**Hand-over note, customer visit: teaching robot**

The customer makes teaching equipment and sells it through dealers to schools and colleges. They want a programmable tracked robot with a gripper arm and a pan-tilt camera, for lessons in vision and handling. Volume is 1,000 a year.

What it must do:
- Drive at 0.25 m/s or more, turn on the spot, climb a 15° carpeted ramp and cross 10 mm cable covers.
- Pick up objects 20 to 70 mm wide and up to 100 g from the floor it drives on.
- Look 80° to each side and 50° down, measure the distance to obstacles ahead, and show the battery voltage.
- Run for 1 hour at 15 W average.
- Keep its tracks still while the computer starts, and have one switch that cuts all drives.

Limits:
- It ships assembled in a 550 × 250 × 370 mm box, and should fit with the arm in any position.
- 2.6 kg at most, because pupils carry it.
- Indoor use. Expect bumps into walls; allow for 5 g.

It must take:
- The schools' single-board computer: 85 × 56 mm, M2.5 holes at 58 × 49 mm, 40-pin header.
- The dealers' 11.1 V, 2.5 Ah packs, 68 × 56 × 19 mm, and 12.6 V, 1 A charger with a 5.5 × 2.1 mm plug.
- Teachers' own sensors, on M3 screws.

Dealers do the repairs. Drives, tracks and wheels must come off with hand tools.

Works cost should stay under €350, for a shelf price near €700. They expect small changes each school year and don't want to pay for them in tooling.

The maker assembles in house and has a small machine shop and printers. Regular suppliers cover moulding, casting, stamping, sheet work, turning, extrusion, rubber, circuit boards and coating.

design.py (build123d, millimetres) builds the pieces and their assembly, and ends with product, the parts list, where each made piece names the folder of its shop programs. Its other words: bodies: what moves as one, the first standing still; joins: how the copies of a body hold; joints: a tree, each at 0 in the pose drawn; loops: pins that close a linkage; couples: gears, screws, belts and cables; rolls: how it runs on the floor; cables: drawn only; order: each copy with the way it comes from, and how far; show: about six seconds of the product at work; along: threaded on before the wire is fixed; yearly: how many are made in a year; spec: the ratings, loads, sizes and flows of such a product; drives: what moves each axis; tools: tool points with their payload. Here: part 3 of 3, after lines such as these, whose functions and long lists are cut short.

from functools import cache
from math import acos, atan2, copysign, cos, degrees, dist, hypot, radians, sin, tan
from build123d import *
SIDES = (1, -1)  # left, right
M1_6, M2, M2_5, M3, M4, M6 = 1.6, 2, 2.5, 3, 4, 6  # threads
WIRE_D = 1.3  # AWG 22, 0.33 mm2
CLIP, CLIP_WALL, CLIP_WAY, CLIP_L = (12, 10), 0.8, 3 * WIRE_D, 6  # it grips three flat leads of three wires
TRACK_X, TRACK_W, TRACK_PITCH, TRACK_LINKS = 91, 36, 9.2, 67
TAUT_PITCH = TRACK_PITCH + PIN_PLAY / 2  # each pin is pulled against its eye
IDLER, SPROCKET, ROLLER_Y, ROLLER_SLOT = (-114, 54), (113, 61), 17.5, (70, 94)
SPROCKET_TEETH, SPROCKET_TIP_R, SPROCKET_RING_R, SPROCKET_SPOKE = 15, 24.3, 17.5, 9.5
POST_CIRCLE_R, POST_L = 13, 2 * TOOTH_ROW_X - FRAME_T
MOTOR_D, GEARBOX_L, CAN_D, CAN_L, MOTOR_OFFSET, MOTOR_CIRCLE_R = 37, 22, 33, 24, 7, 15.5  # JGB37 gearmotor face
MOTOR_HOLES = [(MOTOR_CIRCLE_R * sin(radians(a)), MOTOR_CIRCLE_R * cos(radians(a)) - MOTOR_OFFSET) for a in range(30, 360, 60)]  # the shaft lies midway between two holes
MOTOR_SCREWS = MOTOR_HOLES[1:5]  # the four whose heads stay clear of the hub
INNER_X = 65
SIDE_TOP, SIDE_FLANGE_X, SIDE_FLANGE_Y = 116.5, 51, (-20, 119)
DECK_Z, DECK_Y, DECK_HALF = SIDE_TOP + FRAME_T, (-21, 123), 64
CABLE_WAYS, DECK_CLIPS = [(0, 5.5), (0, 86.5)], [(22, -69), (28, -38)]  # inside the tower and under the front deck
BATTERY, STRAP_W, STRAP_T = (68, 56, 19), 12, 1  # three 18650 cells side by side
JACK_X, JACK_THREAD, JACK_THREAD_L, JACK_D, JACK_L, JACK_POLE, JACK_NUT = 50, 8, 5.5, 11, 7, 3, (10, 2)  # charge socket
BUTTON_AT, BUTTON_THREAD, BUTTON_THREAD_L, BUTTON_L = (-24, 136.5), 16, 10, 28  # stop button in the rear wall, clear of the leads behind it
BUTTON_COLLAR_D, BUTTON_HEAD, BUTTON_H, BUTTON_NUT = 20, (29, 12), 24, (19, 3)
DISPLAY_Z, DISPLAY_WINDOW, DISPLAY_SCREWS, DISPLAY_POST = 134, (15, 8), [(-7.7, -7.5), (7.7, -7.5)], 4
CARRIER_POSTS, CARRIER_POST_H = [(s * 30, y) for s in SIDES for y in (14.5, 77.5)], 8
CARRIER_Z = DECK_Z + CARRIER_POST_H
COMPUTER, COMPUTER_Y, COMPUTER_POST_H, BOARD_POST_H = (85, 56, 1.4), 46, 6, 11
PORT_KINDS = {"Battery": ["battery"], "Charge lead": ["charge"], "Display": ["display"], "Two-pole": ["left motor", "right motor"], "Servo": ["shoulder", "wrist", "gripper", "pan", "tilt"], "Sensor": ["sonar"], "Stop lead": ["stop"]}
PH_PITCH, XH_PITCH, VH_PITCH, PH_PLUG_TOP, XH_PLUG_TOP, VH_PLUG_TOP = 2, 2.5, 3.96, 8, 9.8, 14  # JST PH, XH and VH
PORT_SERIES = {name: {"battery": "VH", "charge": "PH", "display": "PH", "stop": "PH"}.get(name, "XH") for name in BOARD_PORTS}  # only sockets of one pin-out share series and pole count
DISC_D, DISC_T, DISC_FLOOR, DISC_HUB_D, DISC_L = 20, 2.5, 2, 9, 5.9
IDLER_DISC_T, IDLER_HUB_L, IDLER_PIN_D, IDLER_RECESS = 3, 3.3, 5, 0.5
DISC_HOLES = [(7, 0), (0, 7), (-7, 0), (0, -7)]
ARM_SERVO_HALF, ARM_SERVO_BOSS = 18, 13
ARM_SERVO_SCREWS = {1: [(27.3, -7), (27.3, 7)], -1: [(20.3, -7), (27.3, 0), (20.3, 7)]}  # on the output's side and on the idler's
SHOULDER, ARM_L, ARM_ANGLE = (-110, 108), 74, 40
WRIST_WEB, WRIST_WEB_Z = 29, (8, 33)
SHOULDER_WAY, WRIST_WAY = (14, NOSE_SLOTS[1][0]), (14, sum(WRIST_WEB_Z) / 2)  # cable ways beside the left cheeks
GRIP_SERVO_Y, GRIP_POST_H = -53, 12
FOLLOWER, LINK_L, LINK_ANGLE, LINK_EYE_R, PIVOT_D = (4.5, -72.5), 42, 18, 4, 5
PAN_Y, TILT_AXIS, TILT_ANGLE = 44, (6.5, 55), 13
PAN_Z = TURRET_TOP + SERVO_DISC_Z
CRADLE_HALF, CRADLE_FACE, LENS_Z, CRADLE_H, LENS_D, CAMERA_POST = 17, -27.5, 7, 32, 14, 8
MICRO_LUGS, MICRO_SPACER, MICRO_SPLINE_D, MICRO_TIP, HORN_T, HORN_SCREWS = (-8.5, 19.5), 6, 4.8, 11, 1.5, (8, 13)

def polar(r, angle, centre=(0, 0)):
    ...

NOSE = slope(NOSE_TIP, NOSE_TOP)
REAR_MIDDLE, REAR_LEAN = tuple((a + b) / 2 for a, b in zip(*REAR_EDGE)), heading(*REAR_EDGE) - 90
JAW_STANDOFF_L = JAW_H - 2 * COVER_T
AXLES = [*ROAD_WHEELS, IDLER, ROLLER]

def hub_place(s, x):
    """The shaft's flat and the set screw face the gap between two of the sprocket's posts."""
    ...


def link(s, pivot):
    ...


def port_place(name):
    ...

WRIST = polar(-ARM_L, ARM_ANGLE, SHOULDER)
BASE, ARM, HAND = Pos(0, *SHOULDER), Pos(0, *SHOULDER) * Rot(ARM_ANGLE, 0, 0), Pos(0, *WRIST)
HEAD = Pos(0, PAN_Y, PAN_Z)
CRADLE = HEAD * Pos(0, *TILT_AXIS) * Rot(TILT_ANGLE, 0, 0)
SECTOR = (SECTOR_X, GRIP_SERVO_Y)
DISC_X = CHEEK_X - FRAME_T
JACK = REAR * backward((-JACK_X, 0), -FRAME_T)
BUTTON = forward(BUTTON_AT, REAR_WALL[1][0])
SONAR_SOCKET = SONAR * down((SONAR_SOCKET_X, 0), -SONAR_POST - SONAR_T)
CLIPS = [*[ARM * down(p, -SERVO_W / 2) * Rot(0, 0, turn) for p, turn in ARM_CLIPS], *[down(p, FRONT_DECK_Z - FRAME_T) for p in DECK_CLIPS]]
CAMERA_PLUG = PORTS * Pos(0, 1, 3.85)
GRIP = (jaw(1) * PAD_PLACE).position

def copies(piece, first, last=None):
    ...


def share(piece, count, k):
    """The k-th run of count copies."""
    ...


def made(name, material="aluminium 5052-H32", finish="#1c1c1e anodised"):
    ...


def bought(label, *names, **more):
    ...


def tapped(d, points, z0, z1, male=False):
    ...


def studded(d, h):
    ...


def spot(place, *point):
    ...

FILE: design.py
def put(names, way=None, travel=20, **more):
    return {"put": [names] if isinstance(names, str) else names, **({"from": list(way), "travel": travel} if way else {}), **more}


def group(name, *steps):
    return {"group": name, "steps": list(steps)}


X, Y, Z = (1, 0, 0), (0, 1, 0), (0, 0, 1)
RIGHT, FORE, DOWN = (-1, 0, 0), (0, -1, 0), (0, 0, -1)
ORIGIN, HANDS = [(0, 0)], ("left", "right")
WHEEL_NAMES = [f"{hand} {wheel}" for hand in HANDS for wheel in ("front road wheel", "middle road wheel", "rear road wheel", "idler", "top roller")]
WHEEL_PLACES = [(s * TRACK_X, *p) for s in SIDES for p in AXLES]
MOTOR = "DC gear motor 37 mm JGB37-520, 1:30, 12 V, 185 rpm, 0.13 N m rated, 1.5 A stalled"
SERVO = "standard digital servo 20 kg cm, 6 V, metal gears, potentiometer, AWG 22 lead"
ARM_SERVO = "double-shaft digital servo 20 kg cm, 6 V, metal gears, potentiometer, AWG 22 lead"
MICRO_SERVO = "micro servo 9 g, 2 kg cm, 6 V, potentiometer"
JACK_UNIT = "insulated panel DC jack 5.5 x 2.1, 3 A, M8 x 0.75, with its nut and a sleeved lead"
BUTTON_UNIT = "panel stop button M16 x 1 with red 29 mm head, push to stop, pull to release, opening contact, with its nut and a two-wire lead"
COMPUTER_UNIT = "Raspberry Pi 4 single-board computer, 5 V"
SONAR_UNIT = "ultrasonic range sensor module 45 x 20, 5 V, trigger and echo, single chip without crystal, upright XH 4-pole socket on its back"
SERVO_DRIVE = {"rated": 0.65, "peak": 1.96, "speed": 375}  # servos are sold by their stall torque; a third of it stands as rated
LENS_WAY = tuple(Vector(spot(CRADLE, 0, -1, 0)) - Vector(spot(CRADLE, 0, 0, 0)))
NOSE_WAY, ARM_UP, REAR_WAY = tuple(NOSE.z_dir), (0, *polar(1, ARM_ANGLE + 90)), (0, *polar(1, REAR_LEAN))
CLINCHED = {"Frame nut": 2 * (2 * ["Front deck"] + 2 * ["Battery tray"] + 2 * ["Rear member"]), "Deck nut": 2 * ["Left side plate"] + 2 * ["Right side plate"],
            "Wall nut": 2 * ["Front wall", "Rear wall"], "Roof nut": 2 * ["Front wall", "Rear wall"], "Turret nut": 4 * ["Turret"], "Carrier nut": 4 * ["Upper deck"], "Board nut": 4 * ["Carrier"]}


def back(way):
    return tuple(-v for v in way)


def side_steps(k):
    """One side plate with its motor, sprocket and wheels."""
    out, hand, n = (X, RIGHT)[k], HANDS[k], k + 1
    screws = share("Sprocket screw", 6, k)
    set_way = tuple(Plane(hub_place(SIDES[k], 0)).x_dir)
    spacers = [*share("Axle spacer", 4, k), f"Roller spacer-{n}"]
    return [
        *[group(WHEEL_NAMES[i - 1], put(f"Wheel-{i}"), put([f"Bearing outer ring-{i}", f"Bearing inner ring-{i}"], out), put(f"Axle bolt-{i}", out, 50), put(spacer, back(out), 40))
          for i, spacer in enumerate(spacers, 5 * k + 1)],
        group(f"{hand} sprocket", put(f"Outer sprocket-{n}"), put(share("Sprocket post", 3, k), back(out)), put(screws[:3], out), put(f"Inner sprocket-{n}", back(out)),
              put(screws[3:], back(out)), put(f"Sprocket hub-{n}", back(out), 40), put(f"Hub washer-{n}", out), put(f"Hub screw-{n}", out)),
        group(f"{hand} side", put(f"{hand.capitalize()} side plate-1"), put(share("Deck nut", 2, k), DOWN, 8), put([f"Gearmotor-{n}", f"Gearmotor shaft-{n}"], back(out), 30), put(share("Thread-locked motor screw", len(MOTOR_SCREWS), k), out),
              put(f"@{hand} sprocket", out, 30), put(f"Set screw-{n}", set_way, 30),
              *[step for i in range(5 * k + 1, 5 * k + 6) for step in (put(f"@{WHEEL_NAMES[i - 1]}", out), put(f"Axle washer-{i}", back(out)), put(f"Axle nut-{i}", back(out)))])]


def frame_nuts(k):
    """Pressed into the two flanges of the front deck, the battery tray or the rear member."""
    return [put(share("Frame nut", 2, k), RIGHT, 8), put(share("Frame nut", 2, k + 3), X, 8)]


def wall_nuts(k):
    return [put([f"Wall nut-{k + 1}", f"Wall nut-{k + 3}"], Z, 8), put([f"Roof nut-{k + 1}", f"Roof nut-{k + 3}"], DOWN, 8)]


def jaw_steps(k):
    """The jaw comes down with its posts into the links' eyes; spacers and sole follow on its bolts."""
    return [put(f"@{HANDS[k]} jaw", Z, 40), put(share("Jaw spacer", 2, k), DOWN), put(f"Jaw sole-{k + 1}", DOWN), put(share("Jaw screw", 4, k)[2:], DOWN), put(share("Jaw nut", 2, k), DOWN)]


def jaw_group(k):
    n, inside = k + 1, (RIGHT, X)[k]
    return group(f"{HANDS[k]} jaw", put(f"Jaw shell-{n}"), put(share("Jaw standoff", 2, k), inside, 30), put(f"{HANDS[k].capitalize()} jaw plate-1", Z, 35), put(share("Jaw screw", 4, k)[:2], Z),
                 put(share("Jaw bolt", 2, k), Z, 45), put(share("Jaw post", 2, k), DOWN, 40), put(f"Jaw pad-{n}", inside))


def jaw_parts(k):
    return [f"{HANDS[k].capitalize()} jaw plate-1", *[c for piece in ("shell", "sole", "pad") for c in share(f"Jaw {piece}", 1, k)],
            *[c for piece in ("post", "spacer", "standoff", "bolt", "nut") for c in share(f"Jaw {piece}", 2, k)], *share("Jaw screw", 4, k)]


def sprocket_parts(k):
    return [c for piece, count in (("Gearmotor shaft", 1), ("Sprocket hub", 1), ("Set screw", 1), ("Inner sprocket", 1), ("Outer sprocket", 1), ("Sprocket post", 3), ("Sprocket screw", 6),
                                   ("Hub washer", 1), ("Hub screw", 1)) for c in share(piece, count, k)]


def hinge(name, on, moves, at, axis, **more):
    return {"name": name, "type": "hinge", "on": on, "moves": moves, "at": list(at), "axis": list(axis), **more}


def ways(first, last, stops):
    """The way at each (body, point) or (body, point, way) stop; first and last are those in which the run starts and ends."""
    points = [Vector(stop[1]) for stop in stops]
    even = [first, *((b - a).normalized() + (c - b).normalized() for a, b, c in zip(points, points[1:], points[2:])), last]
    return [Vector(stop[2] if len(stop) > 2 else way).normalized() for stop, way in zip(stops, even)]


def lead(d, finish, first, last, *stops):
    return {"d": d, "finish": finish, "through": [[stop[0], [round(v, 2) for v in stop[1]], [round(v, 3) for v in way]] for stop, way in zip(stops, ways(first, last, stops))]}


def via(body, place, *points):
    return [(body, spot(place, *point)) for point in points]


def along(place, way):
    return Vector(spot(place, *way)) - place.position


def straight(body, place, start, end, *across):
    """A straight stretch through a clip or a grommet."""
    (_, a), (_, b) = via(body, place, start, end)
    return [(body, point, Vector(b) - Vector(a), *(along(place, way) for way in across)) for point in (a, b)]

def clipped(body, clip, across):
    z = CLIP_WALL + CLIP_WAY / 2
    return straight(body, CLIPS[clip], (0, CLIP_L / 2, z), (0, -CLIP_L / 2, z), across)


def through_deck(point, z0, z1):
    return straight("frame", Pos(), (*point, z0), (*point, z1))


def fixed(*points):
    return via("frame", Pos(), *points)


def pole(place, series, k):
    """Where a wire leaves a plug, k pitches from its middle."""
    pitch, top = {"PH": (PH_PITCH, PH_PLUG_TOP), "XH": (XH_PITCH, XH_PLUG_TOP), "VH": (VH_PITCH, VH_PLUG_TOP)}[series]
    return via("frame", place, (k * pitch, 0, top))


def port(name, k):
    return pole(port_place(name), PORT_SERIES[name], k)


def connectors(part):
    return [copy for kind, names in PORT_KINDS.items() for copy in copies(f"{kind} {part}", 1, len(names))]


def ribbon(name, finishes, first, apart, *stops, plug=None, step=1):
    """Wires side by side, each to its pole of the plug on the board, step poles apart; some leads start in a plug too."""
    places = [k - (len(finishes) - 1) / 2 for k in range(len(finishes))]
    return [lead(WIRE_D, finish, first, DOWN, *(pole(plug, "XH", -k) if plug else []), *[(body, Vector(point) + Vector(apart).normalized() * WIRE_D * k) for body, point in stops], *port(name, k * step))
            for k, finish in zip(places, finishes)]


def sections(across, first, last, *stops):
    """Each stop of a flat lead as (body, point, way, across): the line of its wires turns with the way, unless a clip sets it."""
    out, before, across = [], Vector(first).normalized(), Vector(across)
    for stop, way in zip(stops, ways(first, last, stops)):
        across = stop[3] if len(stop) > 3 else across - (before + way) * across.dot(way) / (1 + before.dot(way))
        out.append((stop[0], Vector(stop[1]), way, across.normalized()))
        before = way
    return out


def arm_run():
    """The arm's three leads as one bundle. A clip at the shoulder's axis and one behind the nose hold a free loop of 53 mm between the cheeks,
    which bends through the whole range, so that nothing slides in the grommet. Then it runs under the front deck, and up behind the tower's front wall."""
    across, up_nose = SHOULDER_WAY
    return sections(ARM_UP, back(ARM_OUT), Y, *via("upper arm", ARM, (-13, -22, -12.3), (-14, -10, -12.5)), *clipped("upper arm", 0, DOWN), *via("upper arm", ARM, (6, 12, -14)),
                    *via("frame", NOSE.location, (16, 22, 8)), *straight("frame", NOSE.location, (across + 0.8, up_nose + 1.5, 2.5), (across, up_nose, -3)),
                    *fixed((15, -94, 71), (19, -83, 79.5)), *clipped("frame", 2, X), *clipped("frame", 3, X), *fixed((28, -12, 88), (8, 3, 103)),
                    *through_deck(CABLE_WAYS[0], SIDE_TOP - 2, DECK_Z + 10), *fixed((13, 8, 151), (21, 19, 163)))


def arm_lead(k, name, across, first, *start):
    """Three black wires from a servo, as the k-th layer of the bundle, to their plug."""
    layer = [(body, point + way.cross(line) * (k - 1) * WIRE_D, way, line) for body, point, way, line in arm_run()]
    (_, (x, y, z)), = port(name, 0)
    run = sections(across, first, X, *start, *layer, *fixed((x - 14 - 2 * k, y - 6, z + 7 + k), (x - 6, y, z + 8)))
    turn = copysign(1, run[-1][3].dot(along(port_place(name), X)))
    return [lead(WIRE_D, BLACK, first, DOWN, *[(body, point + line * j * WIRE_D, way) for body, point, way, line in run], *port(name, j * turn)) for j in (-1, 0, 1)]


def power_lead(name, k, finish, first, *start):
    """Up through the upper deck's rear grommet to a socket at the rear of the board."""
    end = port(name, k - 0.5)
    (_, (x, y, z)), = end
    way = polar(3.5, 90 * ("battery", "charge", "right motor", "left motor").index(name) + 45 * (0.5 - k if name == "charge" else k - 0.5), (CABLE_WAYS[1][0], CABLE_WAYS[1][1] + 1))
    return lead(2.3 if name == "battery" else 1.4, finish, first, DOWN, *fixed(*start), *through_deck(way, SIDE_TOP - 3, CARRIER_Z + 4), *fixed(((x + way[0]) / 2, way[1], 150), (x, y + 8, z + 9)), *end)


BLACK, RED, ORANGE, BROWN = "black rubber", "#d8352a plastic", "#f08c28 plastic", "#5a3424 plastic"
SERVO_WIRES = (BROWN, RED, ORANGE)
ARM_OUT, CRADLE_UP = (0, *polar(-1, ARM_ANGLE)), (0, *polar(1, TILT_ANGLE + 90))
MOTOR_END, MOTOR_Z = INNER_X - GEARBOX_L - CAN_L - 4, SPROCKET[1] - MOTOR_OFFSET
CABLES = [
    *[power_lead("battery", k, finish, X, (BATTERY[0] / 2, -62 - 3 * k, 46), (45 + 3 * k, -54 - k, 52), (47 + 3 * k, -10, 68), (43 + 3 * k, 14, 98), (19 + 3 * k, 70, 98))
      for k, finish in enumerate((RED, BLACK))],
    *[power_lead("charge", k, finish, back(REAR_WAY), spot(JACK, (1 - 2 * k) * JACK_POLE, 0, -JACK_L - JACK_POLE), (-45 - 3 * k, 133, 70), (-32 - 2 * k, 112 - k, 88), (-9 - 2 * k, 95 - k, 101))
      for k, finish in enumerate((RED, BLACK))],
    *[power_lead(f"{hand} motor", k, finish, (-s, 0, 0), (s * MOTOR_END, SPROCKET[0] + 22 * k - 11, MOTOR_Z), (s * (7 - 3 * k), SPROCKET[0] + 18 * k - 18, MOTOR_Z + 12))
      for hand, s in zip(HANDS, SIDES) for k, finish in enumerate((RED, BLACK))],
    *arm_lead(0, "shoulder", back(ARM_UP), ARM_OUT, *via("upper arm", ARM, (-11, -32, 0), (-13.3, -38, -6.2), (-14.3, -32, -12.3))),
    *arm_lead(1, "wrist", ARM_UP, back(ARM_OUT), *via("upper arm", ARM, (-11, 32 - ARM_L, 0), (-10.8, -36.5, -4), (-12.6, -30, -11.5))),
    *arm_lead(2, "gripper", Y, X, *via("hand", HAND, (22.5, GRIP_SERVO_Y, 35.5), (29, -49, 30), (21, -42, 22.5)),
              *straight("hand", HAND, (WRIST_WAY[0], -WRIST_WEB - 4, WRIST_WAY[1]), (WRIST_WAY[0], 3 - WRIST_WEB, WRIST_WAY[1])), *via("hand", HAND, (14, -19, 13), (12, -22, -4), (8, -11, -23)),
              *via("upper arm", ARM, (2, -81, -19), (-3, -66, -13.5)), *clipped("upper arm", 1, X), *via("upper arm", ARM, (-8, -37, -12.8))),
    *ribbon("display", (RED, BLACK), Y, X, *fixed((0, -12.3, DISPLAY_Z), (2, 0, 146), (5, 22, 163), (10, 58, 165)), step=2),
    *[lead(WIRE_D, BLACK, FORE, DOWN, *fixed(spot(BUTTON, 2 * k, 0, BUTTON_L), (2 * k - 22.5, 79, 142), (2 * k - 20, 78, 154), (2 * k - 17, 68, 163)), *port("stop", 1.5 * k)) for k in SIDES],
    *ribbon("sonar", (RED, "white plastic", "#e8c838 plastic", BLACK), Y, RIGHT, *fixed((-16.5, 37, 188.5), (-16.5, 47, 182), (-16, 52, 174)), plug=SONAR_SOCKET),
    *ribbon("pan", SERVO_WIRES, FORE, (2, 2, 3), *fixed((0, 32.5, 188.5), (7, 27, 188), (15, 34, 186), (16, 51, 174), (4, 46, 166), (-13, 34, 166))),
    *ribbon("tilt", SERVO_WIRES, back(CRADLE_UP), (-2, 1, 0), *via("camera", CRADLE, (6, 0, -5.8)), *via("head", HEAD, (3, -3, 30), (0, 5, 12), (-7, 30, 6)),
            *fixed((-14, 63, 223), (-14, 48, 209), (-21, 60, 194), (-16, 60, 174), (-18, 49, 166))),
    lead(3.5, BLACK, back(LENS_WAY), FORE, *via("camera", CRADLE, (12.3, -12.8, LENS_Z), (11.5, 7, 4)), *via("head", HEAD, (-6, 36, 51), (-18, 47, 30), (-20, 38, 10)),
         *fixed((-16.5, 70, 221), (-14.5, 58, 209), (-14, 61, 190), (-16, 67, 174), (-32, 78, 162), (-49, 72, 146)), *via("frame", CAMERA_PLUG, (-4.5, 7.5, 0))),
]
DRIVE = 180
DRIVE_TURN = round(360 * DRIVE / (SPROCKET_TEETH * TAUT_PITCH))


product = {
    "name": "Tracked vision robot with gripper arm and pan-tilt camera",
    "yearly": 1000,
    "pieces": {
        **{k: v for name in ("Left side plate", "Right side plate", "Front deck", "Battery tray", "Rear member", "Upper deck", "Inner sprocket", "Outer sprocket", "Front wall", "Rear wall", "Roof",
                             "Turret", "Carrier", "Camera bracket", "Camera cradle", "Shoulder bracket", "Left arm plate", "Right arm plate", "Wrist bracket", "Gripper frame",
                             "Sector shim", "Left jaw plate", "Right jaw plate", "Jaw shell", "Jaw sole") for k, v in made(name).items()},
        **made("Drive sector", "aluminium 7075-T6"),
        **made("Driven sector", "aluminium 7075-T6"),
        **made("Follower link", "aluminium 7075-T6"),
        **made("Wheel", "acetal (POM)", "#202022 plastic"),
        **made("Sprocket hub", "aluminium 6061-T6", "aluminium"),
        **made("Pivot bush", "brass C360", "brass"),
        **made("Hub bush", "brass C360", "brass"),
        **made("Jaw post", "free-cutting steel 11SMnPb30", "blackened steel"),
        **made("Jaw pad", "rubber NBR", "black rubber"),
        **made("Driver board", "FR4", "black plastic"),
        # Every screw that has no locknut goes in with medium thread lock, but for those in nylon posts and in the plastic cases of the arm servos; the screws are listed plain
        **bought("ISO7045 M1.6x3", "Horn arm screw"),
        **bought("ISO7045 M2x4", "Tilt servo screw"),
        **bought("ISO7045 M2x5", "Camera screw", "Horn screw", "Tilt servo lug screw"),
        **bought("ISO7045 M2x6", "Arm screw"),
        **bought("ISO7045 M2x8", "Sensor screw"),
        **bought("ISO7045 M2x10", "Display screw"),
        **bought("ISO7045 M2.5x6", "Jaw screw", finish="blackened steel"),
        **bought("ISO7045 M2.5x6", "Board screw"),
        **bought("ISO7045 M3x5", "Roof screw", "Turret screw", "Pan disc screw", "Cheek screw"),
        **bought("ISO7045 M3x6", "Frame screw", "Deck screw", "Wall screw", "Thread-locked motor screw", "Sprocket screw", "Shaft screw", "Idler screw", "Gripper post screw", "Sector screw", "Carrier screw"),
        **bought("ISO7045 M3x10", "Shoulder bolt", "Pan servo screw", "Wrist screw", "Sector centre screw"),
        **bought("ISO7045 M3x16", "Pivot bolt"),
        **bought("ISO7045 M3x35", "Jaw bolt"),
        **bought("ISO7045 M4x8", "Hub screw"),
        **bought("ISO7045 M6x40", "Axle bolt"),
        **bought("ISO4026 M4x4", "Set screw"),
        **bought("CLINCH M2.5", "Board nut"),
        **bought("CLINCH M3", "Frame nut", "Deck nut", "Wall nut", "Roof nut", "Turret nut", "Carrier nut"),
        **bought("ISO10511 M2", "Display nut", "Sensor nut"),
        **bought("ISO10511 M3", "Shoulder nut", "Pan servo nut", "Wrist nut", "Pivot nut", "Jaw nut"),
        **bought("ISO7040 M6", "Axle nut"),
        **bought("ISO7089 M3", "Pivot washer"),
        **bought("ISO7089 M4", "Hub washer"),
        **bought("ISO7089 M6", "Axle washer"),
        **bought("modular link chain track, 36 wide, pitch 9.2, 67 acetal links on stainless pins", "Track", material="acetal (POM)", finish="#343436 plastic", grams=102.5),
        **bought("BEARING 626", "Bearing outer ring", "Bearing inner ring", finish="steel"),
        # The axles in round holes are drawn to 1 N m (13 MPa in the nylon). The top rollers hold the tracks' tension by friction in their slots: metal on metal, 3 N m, 2.5 kN
        **bought("nylon spacer 6.2 x 11 x 21", "Axle spacer", material="PA6", finish="#dedbcc plastic"),
        **bought("aluminium spacer 6.2 x 11 x 21", "Roller spacer", material="aluminium 6061-T6", finish="#dedbcc anodised"),
        **bought("nylon spacer 2.3 x 4 x 4", "Display spacer", material="PA6", finish="black plastic"),
        **bought("nylon spacer 2.3 x 4 x 2", "Sensor spacer", material="PA6", finish="black plastic"),
        **bought("aluminium spacer 3.2 x 6 x 11", "Jaw spacer", material="aluminium 6061-T6", finish="#1c1c1e anodised"),
        **bought("nylon hexagon standoff M3 x 8, male and female", "Carrier post", material="PA6", finish="white plastic", threads=studded(M3, CARRIER_POST_H)),
        **bought("nylon hexagon standoff M2.5 x 6, male and female", "Computer post", material="PA6", finish="white plastic", threads=studded(M2_5, COMPUTER_POST_H)),
        **bought("nylon hexagon standoff M2.5 x 11, male and female", "Board post", material="PA6", finish="white plastic", threads=studded(M2_5, BOARD_POST_H)),
        **bought("rubber grommet, bore 13, for a hole of 15 in 2 mm", "Grommet", material="rubber EPDM", finish="black rubber"),
        **bought("oval rubber grommet, bore 13 x 7, for a slot of 15 x 9 in 4 mm", "Oval grommet", material="rubber EPDM", finish="black rubber"),
        **bought("self-adhesive cable clip 12 x 10, for a bundle of 4", "Cable clip", material="PA6", finish="black plastic"),
        **bought("brass hexagon standoff M2 x 6", "Tilt servo spacer", material="brass C360", finish="brass", threads=tapped(M2, ORIGIN, 0, MICRO_SPACER)),
        **bought("brass hexagon standoff M2 x 8", "Camera post", material="brass C360", finish="brass", threads=tapped(M2, ORIGIN, 0, CAMERA_POST)),
        **bought("aluminium hexagon standoff M2.5 x 24", "Jaw standoff", material="aluminium 6061-T6", finish="#1c1c1e anodised", threads=tapped(M2_5, ORIGIN, 0, JAW_STANDOFF_L)),
        **bought("brass hexagon standoff M3 x 18", "Sprocket post", material="brass C360", finish="brass", threads=tapped(M3, ORIGIN, 0, POST_L)),
        **bought("brass hexagon standoff M3 x 12", "Gripper post", material="brass C360", finish="brass", threads=tapped(M3, ORIGIN, 0, GRIP_POST_H)),
        **bought(MOTOR, "Gearmotor", material="steel", finish="steel", grams=162, threads=tapped(M3, MOTOR_HOLES, 0, -5)),
        **bought(MOTOR, "Gearmotor shaft", material="steel", finish="steel", grams=6),
        **bought(SERVO, "Pan servo", "Gripper servo", material="PA6-GF30", finish="#1b1b1d plastic", grams=56),
        **bought(SERVO, "Pan shaft", "Gripper shaft", material="steel", finish="steel", threads=tapped(M3, ORIGIN, -DISC_FLOOR, -DISC_FLOOR - 6)),
        **bought(ARM_SERVO, "Arm servo", material="PA6-GF30", finish="#1b1b1d plastic", grams=57,
                 threads=[t for s in SIDES for t in tapped(M2, ARM_SERVO_SCREWS[s], s * ARM_SERVO_HALF, s * (ARM_SERVO_HALF - 6))] + tapped(M3, ORIGIN, IDLER_RECESS - DISC_X, IDLER_RECESS + 7 - DISC_X)),
        **bought(ARM_SERVO, "Arm servo shaft", material="steel", finish="steel", threads=tapped(M3, ORIGIN, -DISC_FLOOR, -DISC_FLOOR - 6)),
        **bought("aluminium disc horn 25T, 4 x M3 on 14", "Servo disc", material="aluminium 6061-T6", finish="aluminium", threads=tapped(M3, DISC_HOLES, 0, -DISC_T)),
        **bought("aluminium idler disc, 4 x M3 on 14", "Idler disc", material="aluminium 6061-T6", finish="#1c1c1e anodised", threads=tapped(M3, DISC_HOLES, 0, -IDLER_DISC_T)),
        **bought(MICRO_SERVO, "Tilt servo", material="ABS", finish="#2a2a2e plastic", grams=9),
        **bought(MICRO_SERVO, "Tilt shaft", material="brass C360", finish="brass", threads=tapped(M2, ORIGIN, MICRO_TIP, MICRO_TIP - 5)),
        **bought("single-arm horn 20T", "Tilt horn", material="PA6", finish="white plastic"),
        **bought("USB camera module 640 x 480 with M12 lens, 5 V", "Camera", material="ABS", finish="#121216 plastic", grams=10),
        **bought("angled USB type A plug", "Camera plug", material="PVC", finish="black plastic", grams=4),
        **bought(SONAR_UNIT, "Ultrasonic sensor", material="FR4", finish="#20242a plastic", grams=5),
        **bought(SONAR_UNIT, "Ultrasonic transducer", material="aluminium 6061-T6", finish="aluminium", grams=2),
        **bought(SONAR_UNIT, "Ultrasonic socket", material="PA6", finish="white plastic"),
        **bought(SONAR_UNIT, "Transducer mesh", material="steel", finish="#4a4a4a paint"),
        **bought("adhesive heat sink 14 x 14 x 5.5", "Heat sink", material="aluminium 6063-T6", finish="aluminium"),
        **{f"{kind} {part}": {"bought": f"JST {series} {part}", "material": "PA6", "finish": "#3f8fe0 plastic" if kind == "Battery" else "white plastic"} for part in ("socket", "plug")
           for kind, series in zip(PORT_KINDS, ("VH 2-pole 10 A", "PH 2-pole 2 A", "PH 3-pole 2 A", "XH 2-pole 3 A", "XH 3-pole 3 A", "XH 4-pole 3 A", "PH 4-pole 2 A"))},
        **bought("three-digit LED voltmeter module, 4.5 to 30 V", "Voltage display", material="ABS", finish="#c8404a plastic", grams=3),
        **bought(COMPUTER_UNIT, "Computer", material="FR4", finish="#3f8a4a plastic", grams=30),
        **bought(COMPUTER_UNIT, "Network port", "USB port", material="steel", finish="steel", grams=5),
        **bought("lithium-ion battery pack 11.1 V 2.5 Ah, 10 A, with protection board and thermistor, charged through its one lead", "Battery", material="PVC", finish="#18181c plastic", grams=145),
        **bought(JACK_UNIT, "Charge socket", material="PA6", finish="black plastic", grams=2, threads=tapped(JACK_THREAD, ORIGIN, 0, JACK_THREAD_L, male=True)),
        **bought(JACK_UNIT, "Charge socket nut", material="brass C360", finish="nickel", threads=tapped(JACK_THREAD, ORIGIN, 0, JACK_NUT[1])),
        **bought(BUTTON_UNIT, "Stop button", material="PA6", finish="#d8352a plastic", grams=15, threads=tapped(BUTTON_THREAD, ORIGIN, 0, BUTTON_THREAD_L, male=True)),
        **bought(BUTTON_UNIT, "Stop button nut", material="PA6", finish="black plastic", threads=tapped(BUTTON_THREAD, ORIGIN, 0, BUTTON_NUT[1])),
        **bought("hook-and-loop strap 12 mm", "Battery strap", material="fabric", finish="black fabric", grams=2),
        **bought("foam cube 27 mm", "Cube", material="foam", finish="#4a9bea plastic", grams=3, prop=True),
    },
    "bodies": {
        "frame": ["Front deck-1"],
        **{f"{hand} sprocket": sprocket_parts(k) for k, hand in enumerate(HANDS)},
        **{name: [f"Wheel-{k}", f"Bearing outer ring-{k}"] for k, name in enumerate(WHEEL_NAMES, 1)},
        "head": ["Camera bracket-1", "Pan shaft-1", "Servo disc-1", "Shaft screw-1", *copies("Pan disc screw", 1, 4), "Tilt shaft-1", "Tilt horn-1", "Horn screw-1", *copies("Horn arm screw", 1, 2)],
        "camera": ["Camera cradle-1", "Camera-1", *copies("Camera post", 1, 4), *copies("Camera screw", 1, 8), "Tilt servo-1", *[c for p in ("spacer", "screw", "lug screw") for c in copies(f"Tilt servo {p}", 1, 2)]],
        "upper arm": ["Left arm plate-1", "Right arm plate-1", *copies("Arm servo", 1, 2), *copies("Arm screw", 1, 10), *copies("Idler screw", 1, 2), *copies("Cable clip", 1, 2)],
        "hand": ["Cube-1", "Wrist bracket-1", "Gripper frame-1", "Arm servo shaft-2", "Servo disc-3", "Shaft screw-3", "Idler disc-2", *copies("Cheek screw", 9, 16), *copies("Wrist screw", 1, 4),
                 *copies("Wrist nut", 1, 4), "Oval grommet-2", "Gripper servo-1", *copies("Gripper post", 1, 4), *copies("Gripper post screw", 1, 8), "Hub bush-1",
                 *[c for p in ("bush", "bolt", "nut") for c in copies(f"Pivot {p}", 1, 3)], *copies("Pivot washer", 1, 6)],
        "drive sector": ["Drive sector-1", "Sector shim-1", "Gripper shaft-1", "Servo disc-4", "Sector centre screw-1", *copies("Sector screw", 1, 2)],
        "driven sector": ["Driven sector-1"],
        **{f"{hand} follower": [f"Follower link-{k + 1}"] for k, hand in enumerate(HANDS)},
        **{f"{hand} jaw": jaw_parts(k) for k, hand in enumerate(HANDS)},
    },
    "joins": [
        *[[f"Bearing outer ring-{k}", f"Wheel-{k}", "snap"] for k in range(1, 11)],  # it is also 0.1 tight in its seat
        *[[f"{nut}-{k}", f"{sheet}-1", "press"] for nut, sheets in CLINCHED.items() for k, sheet in enumerate(sheets, 1)],
        ["Hub bush-1", "Gripper frame-1", "press"],
        # Clips and heat sink stick by the tape that they come with
        *[[f"Cable clip-{k}", seat, "glue"] for k, seat in enumerate((*copies("Arm servo", 1, 2), *2 * ["Front deck-1"]), 1)],
        *[[f"Jaw pad-{k + 1}", f"{hand.capitalize()} jaw plate-1", "glue"] for k, hand in enumerate(HANDS)],
        ["Battery strap-1", "Battery-1", "tie"],  # it goes round pack and tray, and closes by hook and loop
        *[[port, "Computer-1", "solder"] for port in ("Network port-1", *copies("USB port", 1, 2))], ["Heat sink-1", "Computer-1", "glue"],
        *[[socket, "Driver board-1", "solder"] for socket in connectors("socket")],
        # Plugs hold by their contact springs and latches, and come out by hand
        *[[plug, socket, "press"] for plug, socket in zip(connectors("plug"), connectors("socket"))], ["Sensor plug-2", "Ultrasonic socket-1", "press"], ["Camera plug-1", "USB port-1", "press"],
    ],
    "joints": [
        *[hinge(f"{hand} track", "frame", f"{hand} sprocket", (s * TRACK_X, *SPROCKET), X) for s, hand in zip(SIDES, HANDS)],
        *[hinge(name, "frame", name, at, X) for name, at in zip(WHEEL_NAMES, WHEEL_PLACES)],
        hinge("pan", "frame", "head", (0, PAN_Y, PAN_Z), Z, range=[-90, 90]),
        hinge("tilt", "head", "camera", spot(CRADLE, 0, 0, 0), RIGHT, range=[-47, 103]),
        # Shoulder and wrist have their servos' whole travel; near the top of it the controller keeps the hand off the tower.
        hinge("shoulder", "frame", "upper arm", (0, *SHOULDER), RIGHT, range=[-20, 160]),
        hinge("wrist", "upper arm", "hand", (0, *WRIST), RIGHT, range=[-130, 50]),
        hinge("gripper", "hand", "drive sector", spot(link(1, SECTOR), 0, 0, 0), Z, range=[-LINK_ANGLE, 60]),  # from pad on pad to 82 mm
        hinge("driven sector", "hand", "driven sector", spot(link(-1, SECTOR), 0, 0, 0), Z),
        *[hinge(f"{hand} follower", "hand", f"{hand} follower", spot(link(s, FOLLOWER), 0, 0, 0), Z) for s, hand in zip(SIDES, HANDS)],
        *[hinge(f"{hand} jaw", sector, f"{hand} jaw", spot(link(s, SECTOR), LINK_L, 0, 0), Z) for s, hand, sector in zip(SIDES, HANDS, ("drive sector", "driven sector"))],
    ],
    "loops": [{"between": [f"{hand} follower", f"{hand} jaw"], "at": spot(link(s, FOLLOWER), LINK_L, 0, 0), "axis": list(Z)} for s, hand in zip(SIDES, HANDS)],
    "couples": [
        {"follows": "driven sector", "drive": "gripper", "ratio": -1, "between": ["Driven sector-1", "Drive sector-1"]},
        # Both plates of a sprocket drive the track together, and the track turns the free wheels; each wheel names one plate
        *[{"follows": name, "drive": f"{HANDS[k // 5]} track", "between": [f"Wheel-{k + 1}", f"{('Outer', 'Inner')[k % 2]} sprocket-{k // 5 + 1}"], "belt": f"Track-{k // 5 + 1}"}
          for k, name in enumerate(WHEEL_NAMES)],
    ],
    # It runs on the lower runs of its tracks, 139.5 mm a turn of the sprockets, and steers by skidding; no wheel touches the floor, so none is listed
    "rolls": {"along": list(FORE), "wheels": []},
    "drives": [
        *[{"joint": f"{hand} track", "by": [f"Gearmotor-{k}", f"Gearmotor shaft-{k}"], "rated": 0.13, "peak": 0.6, "speed": 1020} for k, hand in enumerate(HANDS, 1)],
        {"joint": "shoulder", "by": ["Arm servo-1", "Arm servo shaft-1"], **SERVO_DRIVE},
        {"joint": "wrist", "by": ["Arm servo-2", "Arm servo shaft-2"], **SERVO_DRIVE},
        {"joint": "gripper", "by": ["Gripper servo-1", "Gripper shaft-1"], **SERVO_DRIVE},
        {"joint": "pan", "by": ["Pan servo-1", "Pan shaft-1"], **SERVO_DRIVE},
        {"joint": "tilt", "by": ["Tilt servo-1", "Tilt shaft-1"], "rated": 0.06, "peak": 0.19, "speed": 600},
    ],
    "tools": [{"on": "Jaw pad-1", "at": list(GRIP), "payload_kg": 0.1}],
    # 11.1 V (9 to 12.6 V), 10 A: from the pack by a red and a black lead to the battery socket, through the fuse and a MOSFET that the stop button works, which cuts all drives.
    #     Stop button: its contact is closed in use and opens when pushed; two black wires, on the outer poles of a four-pole PH plug, which fits no other socket.
    #     With every motor stalled at once the board takes 10 A, and an empty pack still gives 7.5 V: enough for the bridges (6.5 V) and the 6 V converters.
    #     Charging: a 12.6 V, 1 A charger goes into the socket in the rear member. Its lead plugs into the board, and joins the pack's ahead of the switch through a resettable fuse that holds 1.5 A and trips at 3 A.
    #     Left and right gear motor (170 rpm, 1.4 A stalled at this voltage): a DRV8871 bridge each (2.1 A), red and black lead through the upper deck's rear grommet.
    #     The bridges' inputs are pulled down, and lie on pins of the computer that start low, so the tracks stand while it boots.
    #     Voltage display: red and black lead, on the outer poles of a three-pole PH plug, which fits no other socket.
    # 6 V, 8 A, for the arm: from a TPS568230; shoulder, wrist and gripper take 7.2 A when all stall. 6 V, 5 A, for the head: from a TPS565208; pan and tilt take 3.1 A.
    #     Each servo has a three-pole socket (3 A), and its pulse from a pin of the computer; its potentiometer is inside.
    #     Shoulder, wrist and gripper: black flat leads of three AWG 22 wires, through the upper deck's front grommet. Pan and tilt: flat leads through the roof.
    # 5 V, 3 A: from a second TPS565208, through an ideal diode to the computer's header, so that a supply on the computer's own socket feeds nothing back.
    #     Ultrasonic sensor: four wires, trigger and echo on two pins of the computer. Camera: USB cable.
    "cables": CABLES,
    "order": [
        *side_steps(0), *side_steps(1),
        group("battery", put("Battery tray-1"), *frame_nuts(1), put("Battery-1", Z), put("Battery strap-1", in_place="threaded")),
        group("rear member", put("Rear member-1"), *frame_nuts(2)),
        group("arm", put("Right arm plate-1"), put(["Arm servo-1", "Arm servo shaft-1"], X, 30), put(["Arm servo-2", "Arm servo shaft-2"], X, 30), put(copies("Arm screw", 5, 10), RIGHT),
              put("Left arm plate-1", X, 45), put(copies("Arm screw", 1, 4), X), put(copies("Servo disc", 2, 3), X), put(copies("Idler disc", 1, 2), RIGHT), put(copies("Cable clip", 1, 2), back(ARM_UP))),
        jaw_group(0), jaw_group(1),
        group("drive sector", put("Drive sector-1"), put(["Sector centre screw-1", *copies("Sector screw", 1, 2)], DOWN), put("Sector shim-1", Z)),
        *[group(f"pivot bolt {k}", put(f"Pivot bolt-{k}"), put(f"Pivot washer-{k + 3}", DOWN)) for k in (1, 2, 3)],
        # The servo finds its place by its disc's hub in the bush, and is screwed down after that
        group("hand", put("Gripper frame-1"), put("Hub bush-1", DOWN, 8), put("Wrist bracket-1", Y), put(copies("Wrist screw", 1, 4), Y), put(copies("Wrist nut", 1, 4), FORE), put("Oval grommet-2", FORE),
              put(copies("Gripper post screw", 5, 8), DOWN), put(copies("Gripper post", 1, 4), Z), *[put(f"@pivot bolt {k}", Z) for k in (1, 2, 3)], put(copies("Pivot bush", 1, 3), DOWN),
              put(["Driven sector-1", *copies("Follower link", 1, 2)], DOWN), put(copies("Pivot washer", 1, 3), DOWN), put(copies("Pivot nut", 1, 3), DOWN),
              put(["Gripper servo-1", "Gripper shaft-1"], path=[[0, 0, 4.3], [0, -40, 0]]), put("Servo disc-4", DOWN), put(copies("Gripper post screw", 1, 4), Z, 40), put("@drive sector", DOWN),
              *jaw_steps(0), *jaw_steps(1)),
        group("camera module", put("Camera-1"), put(copies("Camera post", 1, 4), LENS_WAY), put(copies("Camera screw", 5, 8), back(LENS_WAY))),
        group("camera", put("Camera cradle-1"), put("@camera module", back(LENS_WAY), 45), put(copies("Camera screw", 1, 4), LENS_WAY), put(copies("Tilt servo spacer", 1, 2), X, 5),
              put(copies("Tilt servo screw", 1, 2), RIGHT), put(["Tilt servo-1", "Tilt shaft-1"], path=[[5.5, 0, 0], [0, *polar(30, TILT_ANGLE)]]), put(copies("Tilt servo lug screw", 1, 2), X, 25)),
        group("turret", put("Turret-1"), put(copies("Turret nut", 1, 4), Z, 8), put(copies("Sensor screw", 1, 4), FORE), put(copies("Sensor spacer", 1, 4), Y, 10),
              put(["Ultrasonic sensor-1", *copies("Ultrasonic transducer", 1, 2), *copies("Transducer mesh", 1, 2), "Ultrasonic socket-1"], path=[[0, 19, 0], [60, 0, 0]]), put(copies("Sensor nut", 1, 4), Y, 10),
              put(["Pan servo-1", "Pan shaft-1"], Z, 40), put(copies("Pan servo screw", 1, 4), Z), put(copies("Pan servo nut", 1, 4), DOWN, 10),
              put("Sensor plug-2", path=[[0, 5.5, 0], [-30, 0, 0]]), put("Roof-1", DOWN), put(copies("Turret screw", 1, 4), DOWN)),
        group("front wall", put("Front wall-1"), *wall_nuts(0), put(copies("Display screw", 1, 2), FORE), put(copies("Display spacer", 1, 2), Y, 15), put("Voltage display-1", Y, 15),
              put(copies("Display nut", 1, 2), Y, 15)),
        group("rear wall", put("Rear wall-1"), *wall_nuts(1), put("Stop button-1", Y, 35), put("Stop button nut-1", FORE, 35)),
        group("driver", put("Driver board-1"), put(connectors("socket"), Z)),
        group("computer", put("Carrier-1"), put(copies("Board nut", 1, 4), DOWN, 8), put(copies("Computer post", 1, 4), Z),
              put(["Computer-1", "Network port-1", *copies("USB port", 1, 2)], Z), put("Heat sink-1", Z), put(copies("Board post", 1, 4), Z), put("@driver", Z), put(copies("Board screw", 1, 4), Z)),
        group("tower", put("Upper deck-1"), put(copies("Carrier nut", 1, 4), DOWN, 8), put(copies("Grommet", 1, 2), Z), put(copies("Carrier post", 1, 4), Z), put("@computer", Z),
              put(copies("Carrier screw", 1, 4), Z), put("@front wall", FORE, 45), put("@rear wall", Y, 45), put(copies("Wall screw", 1, 4), DOWN)),
        group("nose", put("Front deck-1"), *frame_nuts(0), put(copies("Cable clip", 3, 4), DOWN), put("Shoulder bracket-1", NOSE_WAY), put(copies("Shoulder bolt", 1, 4), NOSE_WAY),
              put(copies("Shoulder nut", 1, 4), back(NOSE_WAY), 8), put("Oval grommet-1", NOSE_WAY)),
        put("@left side"), put("@nose", RIGHT), put("@battery", RIGHT), put("@rear member", RIGHT), put(copies("Frame screw", 1, 6), X),
        put("@right side", RIGHT, 70), put(copies("Frame screw", 7, 12), RIGHT),
        put("Charge socket-1", path=[[0, *polar(-JACK_THREAD_L - 1, REAR_LEAN)], [0, *polar(40, REAR_LEAN + 90)]]), put("Charge socket nut-1", REAR_WAY),
        put(copies("Track", 1, 2), in_place="wound"),  # laid round the wheels, closed by its last pin and made taut by raising the top roller
        put("@tower", Z), put(copies("Deck screw", 1, 4), Z),
        put("@arm", ARM_UP, 40), put(["Shaft screw-2", *copies("Cheek screw", 1, 4)], X), put(["Idler screw-1", *copies("Cheek screw", 5, 8)], RIGHT),
        put("@hand", FORE, 40), put(["Shaft screw-3", *copies("Cheek screw", 9, 12)], X), put(["Idler screw-2", *copies("Cheek screw", 13, 16)], RIGHT),
        # Each plug comes on its lead. Those from below are drawn up through the grommets, the battery's first, and go in while the roof is off
        put(["Battery plug-1", "Charge lead plug-1", "Display plug-1", "Stop lead plug-1", *copies("Two-pole plug", 1, 2), *copies("Servo plug", 1, 3)], Z, 30), put("@turret", Z), put(copies("Roof screw", 1, 4), Z),
        put("Servo disc-1", Z), put("Shaft screw-1", Z), put("Camera bracket-1", Z), put(copies("Pan disc screw", 1, 4), Z),
        put("@camera", path=[[1.7, 0, 0], [0, 0, 60]]), put("Tilt horn-1", RIGHT), put(["Horn screw-1", *copies("Horn arm screw", 1, 2)], RIGHT),
        # Those from the head come down through turret and roof, the camera's first and on edge, and go in at the tower's open right side
        put("Camera plug-1", RIGHT), put([*copies("Servo plug", 4, 5), "Sensor plug-1"], path=[[0, 0, 6], [-40, 0, 0]]), put("Cube-1", FORE, 40),
    ],
    "show": [
        {"move": {"shoulder": 85, "wrist": -85, "pan": 55, "tilt": 20}, "seconds": 1.2},
        {"move": {"roll": DRIVE, "left track": DRIVE_TURN, "right track": DRIVE_TURN, "pan": -45}, "seconds": 1.6},
        {"move": {"shoulder": -20, "wrist": 11, "pan": 0, "tilt": -25}, "seconds": 1.3},
        {"move": {"gripper": 48}, "seconds": 0.6},
        {"move": {"gripper": 0}, "seconds": 0.6},
        {"move": {"shoulder": 0, "wrist": 0, "tilt": 0, "roll": 0, "left track": 0, "right track": 0}, "seconds": 1.2},
    ],
    "spec": {"grams": 2000, "volts": 11.1, "watts": 15, "run_hours": 1},
}
